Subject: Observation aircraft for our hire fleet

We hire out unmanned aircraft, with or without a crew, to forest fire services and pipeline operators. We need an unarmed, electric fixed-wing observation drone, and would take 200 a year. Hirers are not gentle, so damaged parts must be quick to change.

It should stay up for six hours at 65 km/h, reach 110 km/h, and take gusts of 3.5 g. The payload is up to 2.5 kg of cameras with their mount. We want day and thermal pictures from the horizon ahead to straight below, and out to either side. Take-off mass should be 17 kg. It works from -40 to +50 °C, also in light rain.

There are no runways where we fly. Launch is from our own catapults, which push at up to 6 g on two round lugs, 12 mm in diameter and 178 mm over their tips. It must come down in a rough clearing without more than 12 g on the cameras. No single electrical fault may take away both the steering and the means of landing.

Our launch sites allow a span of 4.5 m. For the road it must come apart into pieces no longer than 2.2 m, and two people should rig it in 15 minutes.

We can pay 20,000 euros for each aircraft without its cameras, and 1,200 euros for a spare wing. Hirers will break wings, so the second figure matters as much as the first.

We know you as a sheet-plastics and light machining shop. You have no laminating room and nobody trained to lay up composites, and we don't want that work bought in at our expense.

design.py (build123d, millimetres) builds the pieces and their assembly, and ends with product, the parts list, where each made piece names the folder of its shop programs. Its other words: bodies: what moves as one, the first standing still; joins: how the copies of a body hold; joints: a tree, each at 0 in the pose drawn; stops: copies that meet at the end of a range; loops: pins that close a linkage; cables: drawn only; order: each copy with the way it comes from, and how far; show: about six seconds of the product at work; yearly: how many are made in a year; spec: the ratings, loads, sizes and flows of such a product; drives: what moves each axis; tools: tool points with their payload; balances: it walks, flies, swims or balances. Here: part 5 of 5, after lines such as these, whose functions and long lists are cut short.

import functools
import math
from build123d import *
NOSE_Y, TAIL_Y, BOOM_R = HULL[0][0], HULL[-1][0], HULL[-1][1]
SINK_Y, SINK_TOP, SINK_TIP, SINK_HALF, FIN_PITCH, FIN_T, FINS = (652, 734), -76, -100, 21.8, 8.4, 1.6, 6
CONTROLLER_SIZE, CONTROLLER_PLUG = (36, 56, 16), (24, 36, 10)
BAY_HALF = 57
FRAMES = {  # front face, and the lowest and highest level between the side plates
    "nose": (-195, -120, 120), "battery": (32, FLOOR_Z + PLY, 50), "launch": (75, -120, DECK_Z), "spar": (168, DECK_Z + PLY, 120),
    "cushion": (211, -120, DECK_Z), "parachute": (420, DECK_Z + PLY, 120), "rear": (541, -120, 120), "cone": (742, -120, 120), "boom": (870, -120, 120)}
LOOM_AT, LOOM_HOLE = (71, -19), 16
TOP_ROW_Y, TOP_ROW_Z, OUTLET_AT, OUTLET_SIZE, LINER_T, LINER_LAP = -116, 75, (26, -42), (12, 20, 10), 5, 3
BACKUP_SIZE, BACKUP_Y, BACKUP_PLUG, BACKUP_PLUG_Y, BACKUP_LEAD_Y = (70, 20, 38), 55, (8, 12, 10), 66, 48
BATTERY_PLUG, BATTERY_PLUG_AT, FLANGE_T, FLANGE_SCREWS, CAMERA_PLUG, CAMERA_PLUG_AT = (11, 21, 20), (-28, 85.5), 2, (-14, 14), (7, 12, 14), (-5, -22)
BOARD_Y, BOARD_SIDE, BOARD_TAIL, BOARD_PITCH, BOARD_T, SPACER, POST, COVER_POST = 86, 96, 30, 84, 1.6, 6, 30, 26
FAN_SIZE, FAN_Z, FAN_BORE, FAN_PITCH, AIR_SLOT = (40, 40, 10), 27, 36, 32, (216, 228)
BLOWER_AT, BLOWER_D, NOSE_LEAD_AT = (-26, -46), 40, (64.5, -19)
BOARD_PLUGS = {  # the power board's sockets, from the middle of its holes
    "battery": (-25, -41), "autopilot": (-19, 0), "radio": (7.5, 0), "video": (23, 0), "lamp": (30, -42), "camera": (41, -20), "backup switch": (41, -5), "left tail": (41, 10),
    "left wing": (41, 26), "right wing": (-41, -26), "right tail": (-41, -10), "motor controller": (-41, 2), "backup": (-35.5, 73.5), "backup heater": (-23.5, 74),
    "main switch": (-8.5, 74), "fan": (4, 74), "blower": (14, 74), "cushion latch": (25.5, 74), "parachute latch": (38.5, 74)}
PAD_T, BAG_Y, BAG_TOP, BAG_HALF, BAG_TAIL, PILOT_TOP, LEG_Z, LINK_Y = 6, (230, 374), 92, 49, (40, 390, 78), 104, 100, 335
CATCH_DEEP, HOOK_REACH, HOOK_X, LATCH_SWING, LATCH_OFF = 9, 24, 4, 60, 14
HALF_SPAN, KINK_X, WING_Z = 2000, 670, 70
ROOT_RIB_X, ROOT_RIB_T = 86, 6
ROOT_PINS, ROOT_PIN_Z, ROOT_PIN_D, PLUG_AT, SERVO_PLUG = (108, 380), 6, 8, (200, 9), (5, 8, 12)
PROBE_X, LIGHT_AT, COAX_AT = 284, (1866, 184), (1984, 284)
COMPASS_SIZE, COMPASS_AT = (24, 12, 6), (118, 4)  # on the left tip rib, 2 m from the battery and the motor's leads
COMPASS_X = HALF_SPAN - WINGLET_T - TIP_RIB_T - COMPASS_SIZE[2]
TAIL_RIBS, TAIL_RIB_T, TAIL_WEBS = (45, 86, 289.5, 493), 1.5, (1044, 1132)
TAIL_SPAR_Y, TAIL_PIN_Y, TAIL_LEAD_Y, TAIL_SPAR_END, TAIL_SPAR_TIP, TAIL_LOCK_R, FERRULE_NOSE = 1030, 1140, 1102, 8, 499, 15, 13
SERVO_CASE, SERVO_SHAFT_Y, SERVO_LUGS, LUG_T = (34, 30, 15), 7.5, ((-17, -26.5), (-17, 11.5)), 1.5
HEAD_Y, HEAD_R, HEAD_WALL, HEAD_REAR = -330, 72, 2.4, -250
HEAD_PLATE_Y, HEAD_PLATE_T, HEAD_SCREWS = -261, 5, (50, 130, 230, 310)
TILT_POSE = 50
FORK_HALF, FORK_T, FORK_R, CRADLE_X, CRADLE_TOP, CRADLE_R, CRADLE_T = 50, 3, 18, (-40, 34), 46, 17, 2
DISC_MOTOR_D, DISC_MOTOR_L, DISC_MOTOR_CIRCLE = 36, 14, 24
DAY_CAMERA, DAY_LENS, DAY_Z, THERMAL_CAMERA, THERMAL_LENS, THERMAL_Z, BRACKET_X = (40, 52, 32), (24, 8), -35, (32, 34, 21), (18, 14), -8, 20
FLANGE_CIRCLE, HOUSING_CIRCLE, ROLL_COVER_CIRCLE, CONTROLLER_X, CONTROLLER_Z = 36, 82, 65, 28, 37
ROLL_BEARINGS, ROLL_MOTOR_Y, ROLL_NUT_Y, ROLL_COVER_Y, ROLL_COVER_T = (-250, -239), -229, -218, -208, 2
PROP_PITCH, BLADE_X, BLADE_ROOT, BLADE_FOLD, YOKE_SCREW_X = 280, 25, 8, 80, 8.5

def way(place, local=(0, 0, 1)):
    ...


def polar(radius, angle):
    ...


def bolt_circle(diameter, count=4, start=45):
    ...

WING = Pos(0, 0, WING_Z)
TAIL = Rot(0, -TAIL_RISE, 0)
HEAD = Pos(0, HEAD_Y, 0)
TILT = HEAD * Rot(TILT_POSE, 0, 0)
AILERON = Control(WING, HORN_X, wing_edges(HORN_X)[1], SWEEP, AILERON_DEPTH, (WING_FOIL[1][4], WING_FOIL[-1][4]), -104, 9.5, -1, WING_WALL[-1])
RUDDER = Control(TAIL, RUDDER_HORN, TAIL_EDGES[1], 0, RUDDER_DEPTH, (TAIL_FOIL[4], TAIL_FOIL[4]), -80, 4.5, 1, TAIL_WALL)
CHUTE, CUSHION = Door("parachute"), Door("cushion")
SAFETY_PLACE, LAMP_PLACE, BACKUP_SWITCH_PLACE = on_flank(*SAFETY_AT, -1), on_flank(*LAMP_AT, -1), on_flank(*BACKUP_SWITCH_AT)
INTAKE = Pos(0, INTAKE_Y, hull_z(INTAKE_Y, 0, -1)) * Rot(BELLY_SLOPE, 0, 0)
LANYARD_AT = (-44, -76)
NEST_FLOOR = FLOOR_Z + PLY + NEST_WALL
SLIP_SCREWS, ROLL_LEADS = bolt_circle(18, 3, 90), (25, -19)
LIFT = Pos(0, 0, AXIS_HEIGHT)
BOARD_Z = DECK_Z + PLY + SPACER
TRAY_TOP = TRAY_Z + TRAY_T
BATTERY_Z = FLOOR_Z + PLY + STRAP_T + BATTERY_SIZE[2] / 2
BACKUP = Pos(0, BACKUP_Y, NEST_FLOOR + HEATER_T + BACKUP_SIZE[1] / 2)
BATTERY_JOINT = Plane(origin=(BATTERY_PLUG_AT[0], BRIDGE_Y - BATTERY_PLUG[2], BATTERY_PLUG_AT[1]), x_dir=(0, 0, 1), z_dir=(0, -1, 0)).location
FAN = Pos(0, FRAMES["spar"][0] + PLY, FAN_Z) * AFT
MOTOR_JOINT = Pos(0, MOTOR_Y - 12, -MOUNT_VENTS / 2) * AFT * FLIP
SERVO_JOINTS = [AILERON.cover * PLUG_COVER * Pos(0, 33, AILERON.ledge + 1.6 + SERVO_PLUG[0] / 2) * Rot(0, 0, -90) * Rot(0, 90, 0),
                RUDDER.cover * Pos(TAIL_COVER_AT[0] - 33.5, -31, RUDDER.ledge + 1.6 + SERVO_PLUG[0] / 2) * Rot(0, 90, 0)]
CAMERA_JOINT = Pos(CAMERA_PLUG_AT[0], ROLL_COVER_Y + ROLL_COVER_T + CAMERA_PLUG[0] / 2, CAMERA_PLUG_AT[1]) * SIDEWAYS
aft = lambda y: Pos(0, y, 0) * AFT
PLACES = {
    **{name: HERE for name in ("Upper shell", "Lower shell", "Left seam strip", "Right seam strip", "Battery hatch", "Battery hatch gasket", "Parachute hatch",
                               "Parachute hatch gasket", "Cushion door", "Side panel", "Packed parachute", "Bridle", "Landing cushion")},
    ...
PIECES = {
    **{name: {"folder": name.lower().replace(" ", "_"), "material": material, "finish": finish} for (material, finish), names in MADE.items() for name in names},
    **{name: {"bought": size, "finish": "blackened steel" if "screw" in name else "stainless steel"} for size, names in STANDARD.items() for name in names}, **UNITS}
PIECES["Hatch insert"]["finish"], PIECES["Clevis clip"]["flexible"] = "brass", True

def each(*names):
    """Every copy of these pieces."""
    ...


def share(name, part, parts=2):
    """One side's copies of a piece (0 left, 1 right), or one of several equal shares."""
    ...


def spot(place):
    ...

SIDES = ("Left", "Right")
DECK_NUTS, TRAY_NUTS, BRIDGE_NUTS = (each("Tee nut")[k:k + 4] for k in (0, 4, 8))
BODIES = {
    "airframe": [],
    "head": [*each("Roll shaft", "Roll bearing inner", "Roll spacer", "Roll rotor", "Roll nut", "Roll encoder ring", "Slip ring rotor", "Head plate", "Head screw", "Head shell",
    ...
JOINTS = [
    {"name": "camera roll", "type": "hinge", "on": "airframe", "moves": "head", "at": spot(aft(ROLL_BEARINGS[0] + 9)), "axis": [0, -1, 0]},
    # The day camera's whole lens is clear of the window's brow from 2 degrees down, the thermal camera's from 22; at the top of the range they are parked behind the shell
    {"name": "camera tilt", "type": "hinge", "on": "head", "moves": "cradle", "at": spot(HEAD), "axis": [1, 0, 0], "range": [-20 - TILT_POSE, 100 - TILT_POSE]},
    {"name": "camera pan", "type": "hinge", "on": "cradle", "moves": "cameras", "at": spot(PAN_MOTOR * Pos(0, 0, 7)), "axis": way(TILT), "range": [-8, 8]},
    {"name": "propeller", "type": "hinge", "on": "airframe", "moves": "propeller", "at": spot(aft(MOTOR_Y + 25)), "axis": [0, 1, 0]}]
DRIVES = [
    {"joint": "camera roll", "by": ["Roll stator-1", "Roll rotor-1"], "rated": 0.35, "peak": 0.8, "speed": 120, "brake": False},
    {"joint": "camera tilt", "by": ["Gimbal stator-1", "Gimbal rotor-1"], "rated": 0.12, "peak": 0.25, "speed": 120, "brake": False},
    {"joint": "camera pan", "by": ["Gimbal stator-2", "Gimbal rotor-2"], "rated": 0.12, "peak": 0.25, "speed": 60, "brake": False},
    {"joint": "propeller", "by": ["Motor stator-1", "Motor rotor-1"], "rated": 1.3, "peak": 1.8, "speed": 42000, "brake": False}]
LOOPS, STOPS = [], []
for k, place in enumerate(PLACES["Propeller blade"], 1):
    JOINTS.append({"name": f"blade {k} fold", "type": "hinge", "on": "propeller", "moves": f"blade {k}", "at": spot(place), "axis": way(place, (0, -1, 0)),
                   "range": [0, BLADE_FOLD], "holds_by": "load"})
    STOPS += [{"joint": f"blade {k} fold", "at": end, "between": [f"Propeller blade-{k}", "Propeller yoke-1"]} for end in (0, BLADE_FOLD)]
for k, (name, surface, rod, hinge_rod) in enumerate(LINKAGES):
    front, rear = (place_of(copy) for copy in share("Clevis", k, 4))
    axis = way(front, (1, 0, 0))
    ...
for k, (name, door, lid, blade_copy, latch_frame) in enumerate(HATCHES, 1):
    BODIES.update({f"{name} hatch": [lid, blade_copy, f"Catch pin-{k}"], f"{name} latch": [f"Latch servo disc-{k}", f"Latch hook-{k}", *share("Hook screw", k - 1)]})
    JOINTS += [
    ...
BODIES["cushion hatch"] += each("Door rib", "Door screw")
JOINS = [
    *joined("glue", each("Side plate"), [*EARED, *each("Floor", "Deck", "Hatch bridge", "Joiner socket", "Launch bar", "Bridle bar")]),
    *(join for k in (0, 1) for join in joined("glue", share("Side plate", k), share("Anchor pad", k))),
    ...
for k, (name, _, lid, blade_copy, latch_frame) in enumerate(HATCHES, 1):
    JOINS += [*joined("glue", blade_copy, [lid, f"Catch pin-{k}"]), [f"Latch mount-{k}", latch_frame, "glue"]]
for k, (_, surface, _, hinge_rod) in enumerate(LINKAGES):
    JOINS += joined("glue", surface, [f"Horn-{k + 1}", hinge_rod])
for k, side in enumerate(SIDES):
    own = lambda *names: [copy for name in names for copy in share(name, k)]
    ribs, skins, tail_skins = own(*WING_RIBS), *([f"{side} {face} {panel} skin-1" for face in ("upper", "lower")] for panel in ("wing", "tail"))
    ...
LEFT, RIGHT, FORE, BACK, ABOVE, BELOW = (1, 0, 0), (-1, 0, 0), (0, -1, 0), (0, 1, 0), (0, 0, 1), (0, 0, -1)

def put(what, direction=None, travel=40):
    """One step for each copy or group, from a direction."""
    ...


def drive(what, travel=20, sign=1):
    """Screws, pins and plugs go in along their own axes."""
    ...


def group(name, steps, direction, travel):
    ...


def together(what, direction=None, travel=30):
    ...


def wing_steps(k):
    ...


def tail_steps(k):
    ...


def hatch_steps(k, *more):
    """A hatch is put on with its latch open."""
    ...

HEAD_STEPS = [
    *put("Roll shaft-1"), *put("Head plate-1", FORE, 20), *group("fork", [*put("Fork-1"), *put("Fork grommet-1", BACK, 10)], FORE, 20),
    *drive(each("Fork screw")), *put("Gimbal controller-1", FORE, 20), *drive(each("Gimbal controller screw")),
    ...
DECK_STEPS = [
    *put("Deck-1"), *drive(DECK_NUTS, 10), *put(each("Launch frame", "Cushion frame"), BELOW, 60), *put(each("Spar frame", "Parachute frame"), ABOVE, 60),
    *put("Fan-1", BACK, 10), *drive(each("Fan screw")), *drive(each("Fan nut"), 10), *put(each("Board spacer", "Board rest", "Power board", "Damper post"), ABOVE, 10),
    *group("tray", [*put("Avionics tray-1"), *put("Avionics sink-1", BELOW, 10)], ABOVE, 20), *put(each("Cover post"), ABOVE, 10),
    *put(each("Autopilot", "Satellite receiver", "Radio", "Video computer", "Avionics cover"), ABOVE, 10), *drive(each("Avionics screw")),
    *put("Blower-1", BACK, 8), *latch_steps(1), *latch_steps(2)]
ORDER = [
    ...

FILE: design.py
    *group("bridge", [*put("Hatch bridge-1"), *drive(BRIDGE_NUTS, 10), *put("Battery socket-1", FORE, 20), *drive(each("Battery socket screw"))], LEFT, 160),
    *group("floor", [*put("Floor-1"), *put("Bearer-1", BELOW, 10), *put(each("Backup nest"), ABOVE, 50), *put("Backup heater-1", FORE, 50)], LEFT, 160),
    *group("deck", DECK_STEPS, LEFT, 160), *put(each("Bridle bar"), LEFT, 130),
    *group("left side", [*put("Side plate-1"), *put(share("Anchor pad", 0), RIGHT, 20), *put("Bay liner-1", LEFT, 10)], LEFT, 40), *put("Joiner socket-1", LEFT, 140), *drive(each("Wing socket"), 30),
    *group("controller tray", [*put("Controller tray-1"), *drive(TRAY_NUTS, 10)], BACK, 20), *put("Cone frame-1", BACK, 20),
    *group("right strip", [*put("Right seam strip-1"), *drive(each("Panel boss"), 10, -1)], RIGHT, 20),
    *put(each("Boom frame", "Pin socket"), LEFT, 60), *group("spar socket", [*put("Socket ring-1"), *put("Spar socket-1", FORE, 20)], LEFT, 60), *put("Left seam strip-1", LEFT, 20),
    *group("lower shell", [*put("Lower shell-1"), *put("Sink well-1", ABOVE, 30)], BELOW, 120), *drive(each("Belly screw")), *put("Launch bar-1", LEFT, 190),
    *group("camera head", HEAD_STEPS, ABOVE, 150), {"put": ["Camera plug-1"], "path": [[9, 0, 0], [0, 50, 0], [0, 0, 180]]},
    *put(each("Front hatch block", "Rear hatch block"), ABOVE, 20), *drive(each("Hatch insert"), 10),
    *group("intake", [*put("Intake-1"), *drive(["Key switch-1"], 30)], way(INTAKE, BELOW), 40), *drive(each("Safety socket"), 25),
    *group("upper shell", [*put("Upper shell-1"), *drive([*each("Status lamp", "Tail socket"), "Key switch-2"]), *put(each("Battery hatch gasket", "Parachute hatch gasket"), ABOVE, 10)], ABOVE, 130),
    *drive(each("Seam screw", "Nose screw")), *put("Side panel-1", RIGHT, 15), *drive(each("Panel screw")),
    *group("controller", [*put("Heat sink-1"), *put(each("Motor controller", "Controller plug"), ABOVE, 20)], BELOW, 60), *drive(each("Sink screw"), 35),
    *group("motor", [*put("Motor mount-1"), *put(each("Motor spacer"), BACK, 10), *together(each("Motor stator", "Motor socket", "Motor rotor"), BACK), *drive(each("Motor screw", "Motor plug"))], BACK, 90), *drive(each("Mount screw")),
    *put("Wing joiner-1", LEFT, 500),
    *(step for k in (0, 1) for step in group(f"{SIDES[k]} wing", wing_steps(k), (LEFT, RIGHT)[k], 360)), *put(each("Wing clip"), ABOVE, 50),
    *(step for k in (0, 1) for step in group(f"{SIDES[k]} tail", tail_steps(k), way(PLACES["Tail spar"][k]), 50)), *drive(each("Tail lock screw"), 45),
    # The backup pack is plugged in while it stands in the empty battery bay, and is then pushed home; its tab draws it out again
    {"group": "backup pack", "steps": [*put("Backup battery-1"), *put("Backup tab-1", FORE, 10), *drive(each("Backup plug"), 10)]},
    {"put": ["@backup pack"], "path": [[0, -60, 0], [0, 0, 180]]},
    *group("battery", [*put("Battery-1"), {"put": ["Battery loop-1"], "in_place": "tied"}], ABOVE, 180),
    # The straps stay round the floor, and are closed over the pack
    *({"put": [copy], "in_place": "threaded"} for copy in each("Battery strap")),
    {"put": ["Battery plug-1"], "path": [[0, -12, 0], [0, 0, 60]]}, *put("Battery hatch-1", ABOVE, 40), *drive(each("Hatch screw")),
    *put("Packed parachute-1", ABOVE, 130), {"put": ["Bridle-1"], "in_place": "tied"}, *hatch_steps(1),
    *put("Landing cushion-1", BELOW, 90), *hatch_steps(2, *put("Door rib-1", ABOVE, 20), *drive(each("Door screw"))),
    *group("propeller", [*put("Propeller yoke-1"), *put(each("Propeller blade"), BACK, 20), *drive(each("Blade pin"), 25)], BACK, 35), *drive(each("Yoke screw", "Spinner"), 25),
    *drive(each("Safety plug"), 15)]


def cable(diameter, colour, *route):
    """A cable along corner points, bent round each corner. A name in the route gives the body that carries the points after it."""
    body, bodies, points = "airframe", [], []
    for item in route:
        if isinstance(item, str):
            body = item
        else:
            bodies.append(body)
            points.append(Vector(item) + LIFT.position)
    legs = [b - a for a, b in zip(points, points[1:])]
    room = [leg.length * (0.9 if k in (0, len(legs) - 1) else 0.48) for k, leg in enumerate(legs)]
    through = [(bodies[0], points[0], legs[0])]
    for k, (before, after) in enumerate(zip(legs, legs[1:])):
        reach = min(diameter * max(4 * math.tan(math.radians(before.get_angle(after) / 2)), 2), room[k], room[k + 1])
        through += [(bodies[k + 1], points[k + 1] + leg.normalized() * sign * reach, leg) for leg, sign in ((before, -1), (after, 1))]
    through.append((bodies[-1], points[-1], legs[-1]))
    return {"d": diameter, "finish": f"{colour} rubber", "through": [[name, list(point), list(leg.normalized())] for name, point, leg in through]}


def leads(diameter, colours, *route):
    """Two or three separate cores, side by side in a bundle of that diameter."""
    colours, path = colours.split(), cable(diameter, "", *route)["through"]
    core = round(diameter / (1 + 1 / math.sin(math.pi / len(colours))), 2)
    heading = Vector(path[0][2])
    aside, cores = Plane((0, 0, 0), z_dir=heading).x_dir, [[] for _ in colours]
    for body, point, direction in path:
        ahead = Vector(direction)
        aside, heading = aside - (heading + ahead) * (aside.dot(ahead) / (1 + heading.dot(ahead))), ahead
        for through, (u, v) in zip(cores, bolt_circle(diameter - core, len(colours))):
            through.append([body, list(Vector(point) + aside * u + ahead.cross(aside) * v), direction])
    return [{"d": core, "finish": f"{colour} rubber", "through": through} for colour, through in zip(colours, cores)]


def seen(place, *points):
    """Points of a place, in aircraft axes."""
    return [tuple((place * Pos(point)).position) for point in points]


def handed(side, points):
    return [(side * x, y, z) for x, y, z in points]


def plug(name, level):
    """Up from one of the power board's sockets."""
    x, y = BOARD_PLUGS[name]
    return [(x, BOARD_Y + y, z) for z in (BOARD_Z + BOARD_T, level)]


def loom(name, level, y, x, z, end=560):
    """From a socket through the side plate's window, and aft through the frames' ears."""
    return [*plug(name, level), (x, y, level), (x, y, z), (x, end, z)]


def motor_lead(x, angle):
    """Its waves are the slack that lets the motor and the controller come out as far as their plugs."""
    end_x, end_z = polar(3.2, angle)
    waves = [(x, y, z) for y, z in ((760, -20), (810, 24), (870, -24), (945, 22), (1010, -24), (1150, -24), (1182, 10))]
    return [(x, CONTROLLER_Y + 11, CONTROLLER_TOP), (x, CONTROLLER_Y + 11, -20), *waves, *seen(MOTOR_JOINT, (end_x, end_z, 46), (end_x, end_z, 20))]


def lanyard(door, body, level, x, stations, *end):
    """A hatch's cord, from the eye in its spine, folded to and fro."""
    y, z = door.eye
    folds = [(x - 9 * k, station, level) for k, pair_of in enumerate((stations, stations[::-1], stations, stations[::-1])) for station in pair_of]
    return {**cable(1.5, "", body, *seen(door.place, (0, y, z), (x, y, z)), "airframe", *folds, *end), "finish": "white fabric"}


def through_axle(angle, *inside):
    """From the gimbal controller round the fork's arm and through the tilt axle."""
    y, z = polar(0.8, angle)
    return ["head", *seen(HEAD, (-CONTROLLER_X - 4, BOARD_LEVEL, 30 + 3 * z), (-46, BOARD_LEVEL, 30 + 3 * z), (-59 + y, 36, 25 + 2 * z)),
            *seen(TILT, (-62, y, z)), "cradle", *seen(TILT, (-30 + 2 * y, y, z)), *inside]


def backup_lead(socket, level, x, y, z, *end):
    """From the power board forward beside it, and down through the deck's notch."""
    return [*plug(socket, level), (x, 148, level), (x, 148, z), (x, y, z), *end]


SERVO_LEAD, PHASES = "brown red orange", "yellow blue red"
BOARD_LEVEL = HEAD_PLATE_Y - HEAD_Y - 7  # the middle of the gimbal controller, from the dome's centre
CONTROLLER_Y, CONTROLLER_TOP = sum(SINK_Y) / 2, SINK_TOP + CONTROLLER_SIZE[2] + CONTROLLER_PLUG[2]
SOCKET_END, PLUG_END, SLIP_END = (BAY_HALF - 5, PLUG_AT[0], WING_Z + PLUG_AT[1]), ROOT_RIB_X + 14, ROLL_COVER_Y + ROLL_COVER_T + 2
(FEED_X, FEED_Y, FEED_Z), (LOOM_X, LOOM_Z), BACKUP_Z = BATTERY_JOINT.position, LOOM_AT, BACKUP.position.Z
FEED_SIDE, OUTLET_Z, BACKUP_END = FEED_X - BATTERY_PLUG[1] / 2, BATTERY_Z + TOP_ROW_Z + OUTLET_SIZE[2] / 2, -BACKUP_SIZE[0] / 2 - BACKUP_PLUG[2]
# Rails. Wiring
# - Battery, 43.2 V, 50 A fuse: through its own plug and the safety plug to the motor controller (45 A), which drives the motor (30 A; three 4 mm2 leads and a Hall
#   cable). Pulling the safety plug cuts the drive. A branch from the battery's socket feeds the power board's four converters through its 7 A fuse.
#   The key switches carry no load: closed, the main one shuts the converters off, and the one on the left flank the backup pack, so a broken lead leaves them on.
#   Their cables run apart, so that crushing one can't shut off both.
# - 7.4 V left and 7.4 V right, 5 A each: that side's aileron and ruddervator servos, 2.4 A each at peak torque. Each servo has its own driver and encoder, and takes
#   pulses from the autopilot on its three-core cable. The left rail also feeds the navigation light, 0.14 A.
# - 12 V, 5 A: video computer 0.4 A, status lamp, and the gimbal controller, 3 A, on two pins of its plug and two ways of the slip ring to each pole.
#   That controller drives the roll, tilt and pan motors, reads their encoders and feeds both cameras. Behind fuses of their own: the fan (0.1 A),
#   the backup pack's heater and charger (0.25 and 0.15 A), and the first feed of the 5 V converter (0.3 A).
# - Recovery rail, 8.2 V, 5 A, through a diode each from the fourth converter and from the backup pack. Nothing but fuses hangs on it: parachute latch and
#   watchdog (2.4 A, fuse 3 A), cushion latch (2.4 A, 3 A; one latch moves at a time), blower (1.4 A, 2.5 A; switched by the board's transistor),
#   radio (0.7 A, 1.5 A) and the second feed of the 5 V converter (1 A).
# - 5 V, 2 A: autopilot and satellite receiver, 0.6 A; airspeed probe and compass on the left wing's CAN bus, 0.06 A behind a resettable fuse.
# - The watchdog on the board passes the autopilot's pulses on to the parachute latch, and opens that latch by itself if they stop in flight.
CABLES = [
    *(cable(4, colour, (OUTLET_AT[0] - OUTLET_SIZE[0] / 2, OUTLET_AT[1] + off, OUTLET_Z), (FEED_X + off, OUTLET_AT[1] + off, OUTLET_Z + 1),
            (FEED_X + off, FEED_Y - 2 * BATTERY_PLUG[2], FEED_Z), (FEED_X + off, FEED_Y - BATTERY_PLUG[2], FEED_Z)) for colour, off in (("red", -4.5), ("black", 4.5))),
    cable(4, "red", (FEED_SIDE, 50.5, FEED_Z), (-52.5, 50.5, FEED_Z), (-52.5, 57, 42), (-LOOM_X, 59, 16), (-LOOM_X, 59, LOOM_Z + 2.8), (-LOOM_X, 560, LOOM_Z + 2.8), (-22, 640, -14),
          *seen(SAFETY_PLACE, (0, 3, -44), (0, 3, -16))),
    cable(4, "red", *seen(SAFETY_PLACE, (0, -3, -16), (0, -3, -44)), (-7, CONTROLLER_Y - 11, -24), (-7, CONTROLLER_Y - 11, CONTROLLER_TOP)),
    cable(4, "black", (FEED_SIDE, 45, FEED_Z), (-52.5, 45, FEED_Z), (-52.5, 49, 40), (-LOOM_X, 51, 14), (-LOOM_X, 51, LOOM_Z - 2.8), (-LOOM_X, 560, LOOM_Z - 2.8),
          (1, 630, -24), (1, CONTROLLER_Y - 11, -24), (1, CONTROLLER_Y - 11, CONTROLLER_TOP)),
    *(cable(3.4, colour, *motor_lead(x, angle)) for colour, x, angle in (("yellow", -2, 135), ("blue", 2, 45), ("red", 6, 315))),
    cable(2.4, "black", *motor_lead(-6, 225)),
    *leads(3.6, "red black", (-25, 50, FEED_Z - BATTERY_PLUG[0] / 2), (-25, 50, 68), (-25, 34.3, 68), (-25, 34.3, 22), *plug("battery", 22)[::-1]),
    cable(2, "white", *loom("motor controller", 22, 112, -LOOM_X + 4.6, LOOM_Z), (8, 620, -32), (8, CONTROLLER_Y - 11, -32), (8, CONTROLLER_Y - 11, CONTROLLER_TOP)),
    # The backup pack's plug sits as far behind the deck's notch as it comes out ahead of it, so its lead needs no more slack
    *leads(3, "red black", *backup_lead("backup", 16, -54, BACKUP_LEAD_Y + 2, -1, (-54, BACKUP_LEAD_Y + 2, BACKUP_Z), (-54, BACKUP_PLUG_Y + 2, BACKUP_Z), (BACKUP_END, BACKUP_PLUG_Y + 2, BACKUP_Z))),
    cable(1.2, "grey", *backup_lead("backup heater", 9, -50.5, BACKUP_LEAD_Y, -3.5, (-50.5, BACKUP_LEAD_Y, BACKUP_Z), (-50.5, BACKUP_PLUG_Y - 3, BACKUP_Z), (BACKUP_END, BACKUP_PLUG_Y - 3, BACKUP_Z))),
    *leads(2, "white white", *backup_lead("backup heater", 12, -52, BACKUP_LEAD_Y - 4, -6.5, (-52, BACKUP_LEAD_Y - 4, NEST_FLOOR + 2.5), (-BACKUP_SIZE[0] / 2 - 8, BACKUP_LEAD_Y - 4, NEST_FLOOR + 2.5))),
    *leads(1.8, "red black", *plug("fan", 17), (-6, 165, 17), (-28, 165, 17), *seen(FAN, (-28, FAN_Z - 17, 5), (-FAN_SIZE[0] / 2, FAN_Z - 17, 5))),
    cable(2.6, "black", *loom("main switch", 22.5, 140, LOOM_X + 3.5, LOOM_Z + 3.5, 256), (70, 256, -36), (0, 244, -36), *seen(PLACES["Key switch"][0], (0, 0, -44), (0, 0, -14))),
    cable(2.6, "black", *plug("backup switch", 25), *seen(BACKUP_SWITCH_PLACE, (0, 0, -30), (0, 0, -14))),
    *leads(2.6, "red black", *loom("blower", 19, 146, LOOM_X + 3.5, LOOM_Z - 3.5, 236), (44, 250, BLOWER_AT[1]), (BLOWER_AT[0] + BLOWER_D / 2, 250, BLOWER_AT[1])),
    *leads(1.8, "red black", *plug("lamp", 25), (-20, 54, 25), (-64, 54, 25), (-67.5, 36, 44), *seen(LAMP_PLACE, (0, 0, -13), (0, 0, -8))),
    *leads(2.2, SERVO_LEAD, *plug("parachute latch", 22), (36, CHUTE.pivot[0], 22), *seen(CHUTE.servo, (-25, -22.5, 0))),
    *leads(2.2, SERVO_LEAD, *loom("cushion latch", 14, 152, LOOM_X - 3.5, LOOM_Z - 3.5, 182), (64, 186, -34), (50, 190, -34), (47, 190, -20),
           *seen(CUSHION.servo, (-25, -35, 0), (-25, -22.5, 0))),
    cable(2, "grey", *plug("autopilot", TRAY_TOP + 12), (BOARD_PLUGS["autopilot"][0], BOARD_Y - 7, TRAY_TOP + 12)),
    cable(2, "red", *plug("radio", TRAY_TOP + 21), (-12, BOARD_Y + 20, TRAY_TOP + 21), (-12, BOARD_Y + 20, TRAY_TOP + 14)),
    cable(2, "grey", *plug("video", TRAY_TOP + 12), (BOARD_PLUGS["video"][0], BOARD_Y + 7, TRAY_TOP + 12)),
    cable(1.6, "black", (7, BOARD_Y - 24, TRAY_TOP + 20), (18, BOARD_Y - 24, TRAY_TOP + 20), (18, BOARD_Y - 24, TRAY_TOP + 14)),
    cable(1.6, "black", (-28, BOARD_Y - 7, TRAY_TOP + 10), (-28, BOARD_Y + 7, TRAY_TOP + 10)),
    cable(1.6, "blue", (-10, BOARD_Y + 34, TRAY_TOP + 14), (-10, BOARD_Y + 34, TRAY_TOP + 24), (10, BOARD_Y + 34, TRAY_TOP + 24), (10, BOARD_Y + 34, TRAY_TOP + 18)),
    lanyard(CHUTE, "parachute hatch", BAG_TOP + 3, -7, (BAG_Y[1] - 12, LINK_Y - 45), (-20, LINK_Y + 20, BAG_TOP + 5), (12, LINK_Y + 14, BAG_TOP + 5)),
    lanyard(CUSHION, "cushion hatch", -74, -12, (200, 88), (LANYARD_AT[0], 180, LANYARD_AT[1]), (LANYARD_AT[0], 120, LANYARD_AT[1]), (LANYARD_AT[0], FRAMES["launch"][0], LANYARD_AT[1])),

    *leads(2.6, "red black grey", *plug("camera", 20), (LOOM_X, 56, 20), (LOOM_X, 56, LOOM_Z), (LOOM_X, -100, LOOM_Z), (68, -172, LOOM_Z), (NOSE_LEAD_AT[0], -184, NOSE_LEAD_AT[1]),
           (NOSE_LEAD_AT[0], -213, NOSE_LEAD_AT[1]), (46, -213, -19), *seen(CAMERA_JOINT, (1, 0, 34), (0, 0, CAMERA_PLUG[2]))),
    *leads(2.6, "red black grey", *seen(CAMERA_JOINT, (0, 0, -CAMERA_PLUG[2]), (0, 0, -CAMERA_PLUG[2] - 10)), (-18, -196, -9), (0, -195, -3), (0, SLIP_END, -3)),
    *leads(2, PHASES, (4, SLIP_END, 2), (4, -197, 2), (ROLL_LEADS[0], -197, 0), (ROLL_LEADS[0], ROLL_MOTOR_Y + 10, 0)),
    cable(1.6, "black", (-4, SLIP_END, 2), (-4, -197, 2), (ROLL_LEADS[1], -197, 0), (ROLL_LEADS[1], ROLL_COVER_Y, 0)),
    *leads(2.6, "red black grey", "head", (0, ROLL_COVER_Y - 32, 0), *seen(HEAD, (0, BOARD_LEVEL + 9, 0), (0, BOARD_LEVEL - 0.5, 0), (0, BOARD_LEVEL - 0.5, CONTROLLER_Z - 15))),
    *leads(2, PHASES, "head", *seen(HEAD, (CONTROLLER_X + 4, BOARD_LEVEL, 30), (48, BOARD_LEVEL, 30), (48, *polar(DISC_MOTOR_D / 2, 26)))),
    *leads(1.3, PHASES, *through_axle(90, *seen(TILT, (-30, 0, CRADLE_TOP - 2), (-DISC_MOTOR_D / 2, 0, CRADLE_TOP - 2)))),
    cable(1.2, "blue", *through_axle(330, *seen(TILT, (-30, 6, -16)), "cameras", *seen(TILT, (-29, 8, DAY_Z), (BRACKET_X - DAY_CAMERA[0], 8, DAY_Z)))),
    cable(1.2, "blue", *through_axle(210, *seen(TILT, (-30, -13, -2)), "cameras", *seen(TILT, (-21, -10, THERMAL_Z), (BRACKET_X - THERMAL_CAMERA[0], -10, THERMAL_Z)))),
    cable(1.8, "black", *seen(WING, (PLUG_END, 197, 9), (112, 194, 9), (116, 180, 27.5), (118, 124, 27), (118, 76, 10), (300, 76, 8), (300, 60, 0), (PROBE_X + 2, 60, 0), (PROBE_X + 2, 46, 0))),
    cable(1.8, "black", *seen(WING, (PROBE_X + 7, 40, 0), (330, 40, 1), (420, 92, 5), (1930, 92, 5), (1960, *COMPASS_AT), (COMPASS_X, *COMPASS_AT))),
    *leads(1.8, "red black", *seen(WING, (PLUG_END, 200, 12), (1730, 194, 12), (LIGHT_AT[0], LIGHT_AT[1], 11)), *seen(PLACES["Navigation light"][0], (0, 0, -8)))]
for side, name, tail_loom in ((1, "left", (14, 100, LOOM_X - 3.5, LOOM_Z + 3.5)), (-1, "right", (18, 104, -LOOM_X - 4.6, LOOM_Z))):
    wing_joint, tail_joint = ([seen(joint, (0, 0, sign * SERVO_PLUG[2]), (0, 0, sign * (SERVO_PLUG[2] + 9))) for sign in (-1, 1)] for joint in SERVO_JOINTS)
    CABLES += [
        cable(3, "grey", *plug(f"{name} wing", 25), *handed(side, [(34, 130, 25), (31, PLUG_AT[0] - 2, 30), (31, PLUG_AT[0] - 2, SOCKET_END[2] - 2), (SOCKET_END[0], PLUG_AT[0] - 2, SOCKET_END[2] - 2)])),
        cable(1.8, "brown", (-20 + 6 * side, BOARD_Y + 47, TRAY_TOP + 6), (-20 + 6 * side, 146, TRAY_TOP + 6),
              *handed(side, [(26.5, 160, TRAY_TOP + 6), (26.5, PLUG_AT[0] + 2, TRAY_TOP + 6), (26.5, PLUG_AT[0] + 2, SOCKET_END[2] + 2), (SOCKET_END[0], PLUG_AT[0] + 2, SOCKET_END[2] + 2)])),
        *leads(2.4, SERVO_LEAD, *handed(side, [*seen(WING, (PLUG_END, 203, 9), (1330, 212, 9), (1350, 296, 4)), *wing_joint[0][::-1]])),
        *leads(2.4, SERVO_LEAD, *handed(side, [*wing_joint[1], *seen(AILERON.servo, (-70, -8, 0), (-SERVO_CASE[0], -8, 0))])),
        cable(1.8, "brown", *handed(side, seen(WING, (PLUG_END, 200, 6), (1300, 198, 6), (1420, 190, 8), (1720, 204, 8), (1940, 204, 8), (COAX_AT[0], 240, 3), (*COAX_AT, 3), (*COAX_AT, 20),
                                               (1995.5, 290, 27), (1995.5, 292, 36.2)))),
        *leads(2.2, SERVO_LEAD, *loom(f"{name} tail", *tail_loom),
               *handed(side, [(26, 730, -8), (14, 900, -18), (14, 1062, -18), *seen(TAIL, (14, TAIL_LEAD_Y, 0), (BOOM_R - 14, TAIL_LEAD_Y, 0))])),
        *leads(2.2, SERVO_LEAD, *handed(side, [*seen(TAIL, (TAIL_RIBS[0] + 11, TAIL_LEAD_Y, 0), (100, TAIL_LEAD_Y, 0)), *tail_joint[0][::-1]])),
        *leads(2.2, SERVO_LEAD, *handed(side, [tail_joint[1][0], *seen(RUDDER.servo, (-9, -31, 0), (-9, -22.5, 0))]))]
product = {
    "name": "Fixed-wing observation drone (aircraft with V-tail and pusher propeller)",
    "yearly": 200,
    "pieces": PIECES, "bodies": BODIES, "joins": JOINS, "joints": JOINTS, "loops": LOOPS, "stops": STOPS, "drives": DRIVES,
    "cables": CABLES, "order": ORDER, "balances": True,
    # The nose ring takes heads of 1.7 to 2.5 kg, which keep the balance in its range; the one drawn weighs 1.8
    "tools": [{"on": "Nose ring-1", "at": spot(aft(NOSE_Y)), "payload_kg": 2.5}],
    "show": [
        {"move": {"propeller": 720, "left aileron": 20, "right aileron": -15, "left ruddervator": 22, "right ruddervator": -22, "camera tilt": 2 - TILT_POSE, "camera roll": 60}, "seconds": 1.5},
        {"move": {"propeller": 1440, "left aileron": -15, "right aileron": 20, "left ruddervator": -22, "right ruddervator": 22, "camera tilt": 45, "camera roll": -60, "camera pan": 8}, "seconds": 1.5},
        {"move": {"propeller": 2160, "left aileron": 0, "right aileron": 0, "left ruddervator": 15, "right ruddervator": 15, "camera tilt": 0, "camera roll": 180, "camera pan": -8}, "seconds": 1.5},
        {"move": {"blade 1 fold": BLADE_FOLD, "blade 2 fold": BLADE_FOLD, "parachute latch": LATCH_SWING, "cushion latch": LATCH_SWING}, "seconds": 0.7},
        {"move": {"parachute hatch": CHUTE.travel, "cushion hatch": CHUTE.travel}, "seconds": 1}],
    "spec": {"size": [2 * HALF_SPAN, 1795, None], "grams": 17000, "volts": 43.2, "watts": 260, "run_hours": 6, "use": "vehicle, outdoor", "celsius": [-40, 50],
             "hot": {"Backup heater-1": 30}},
}
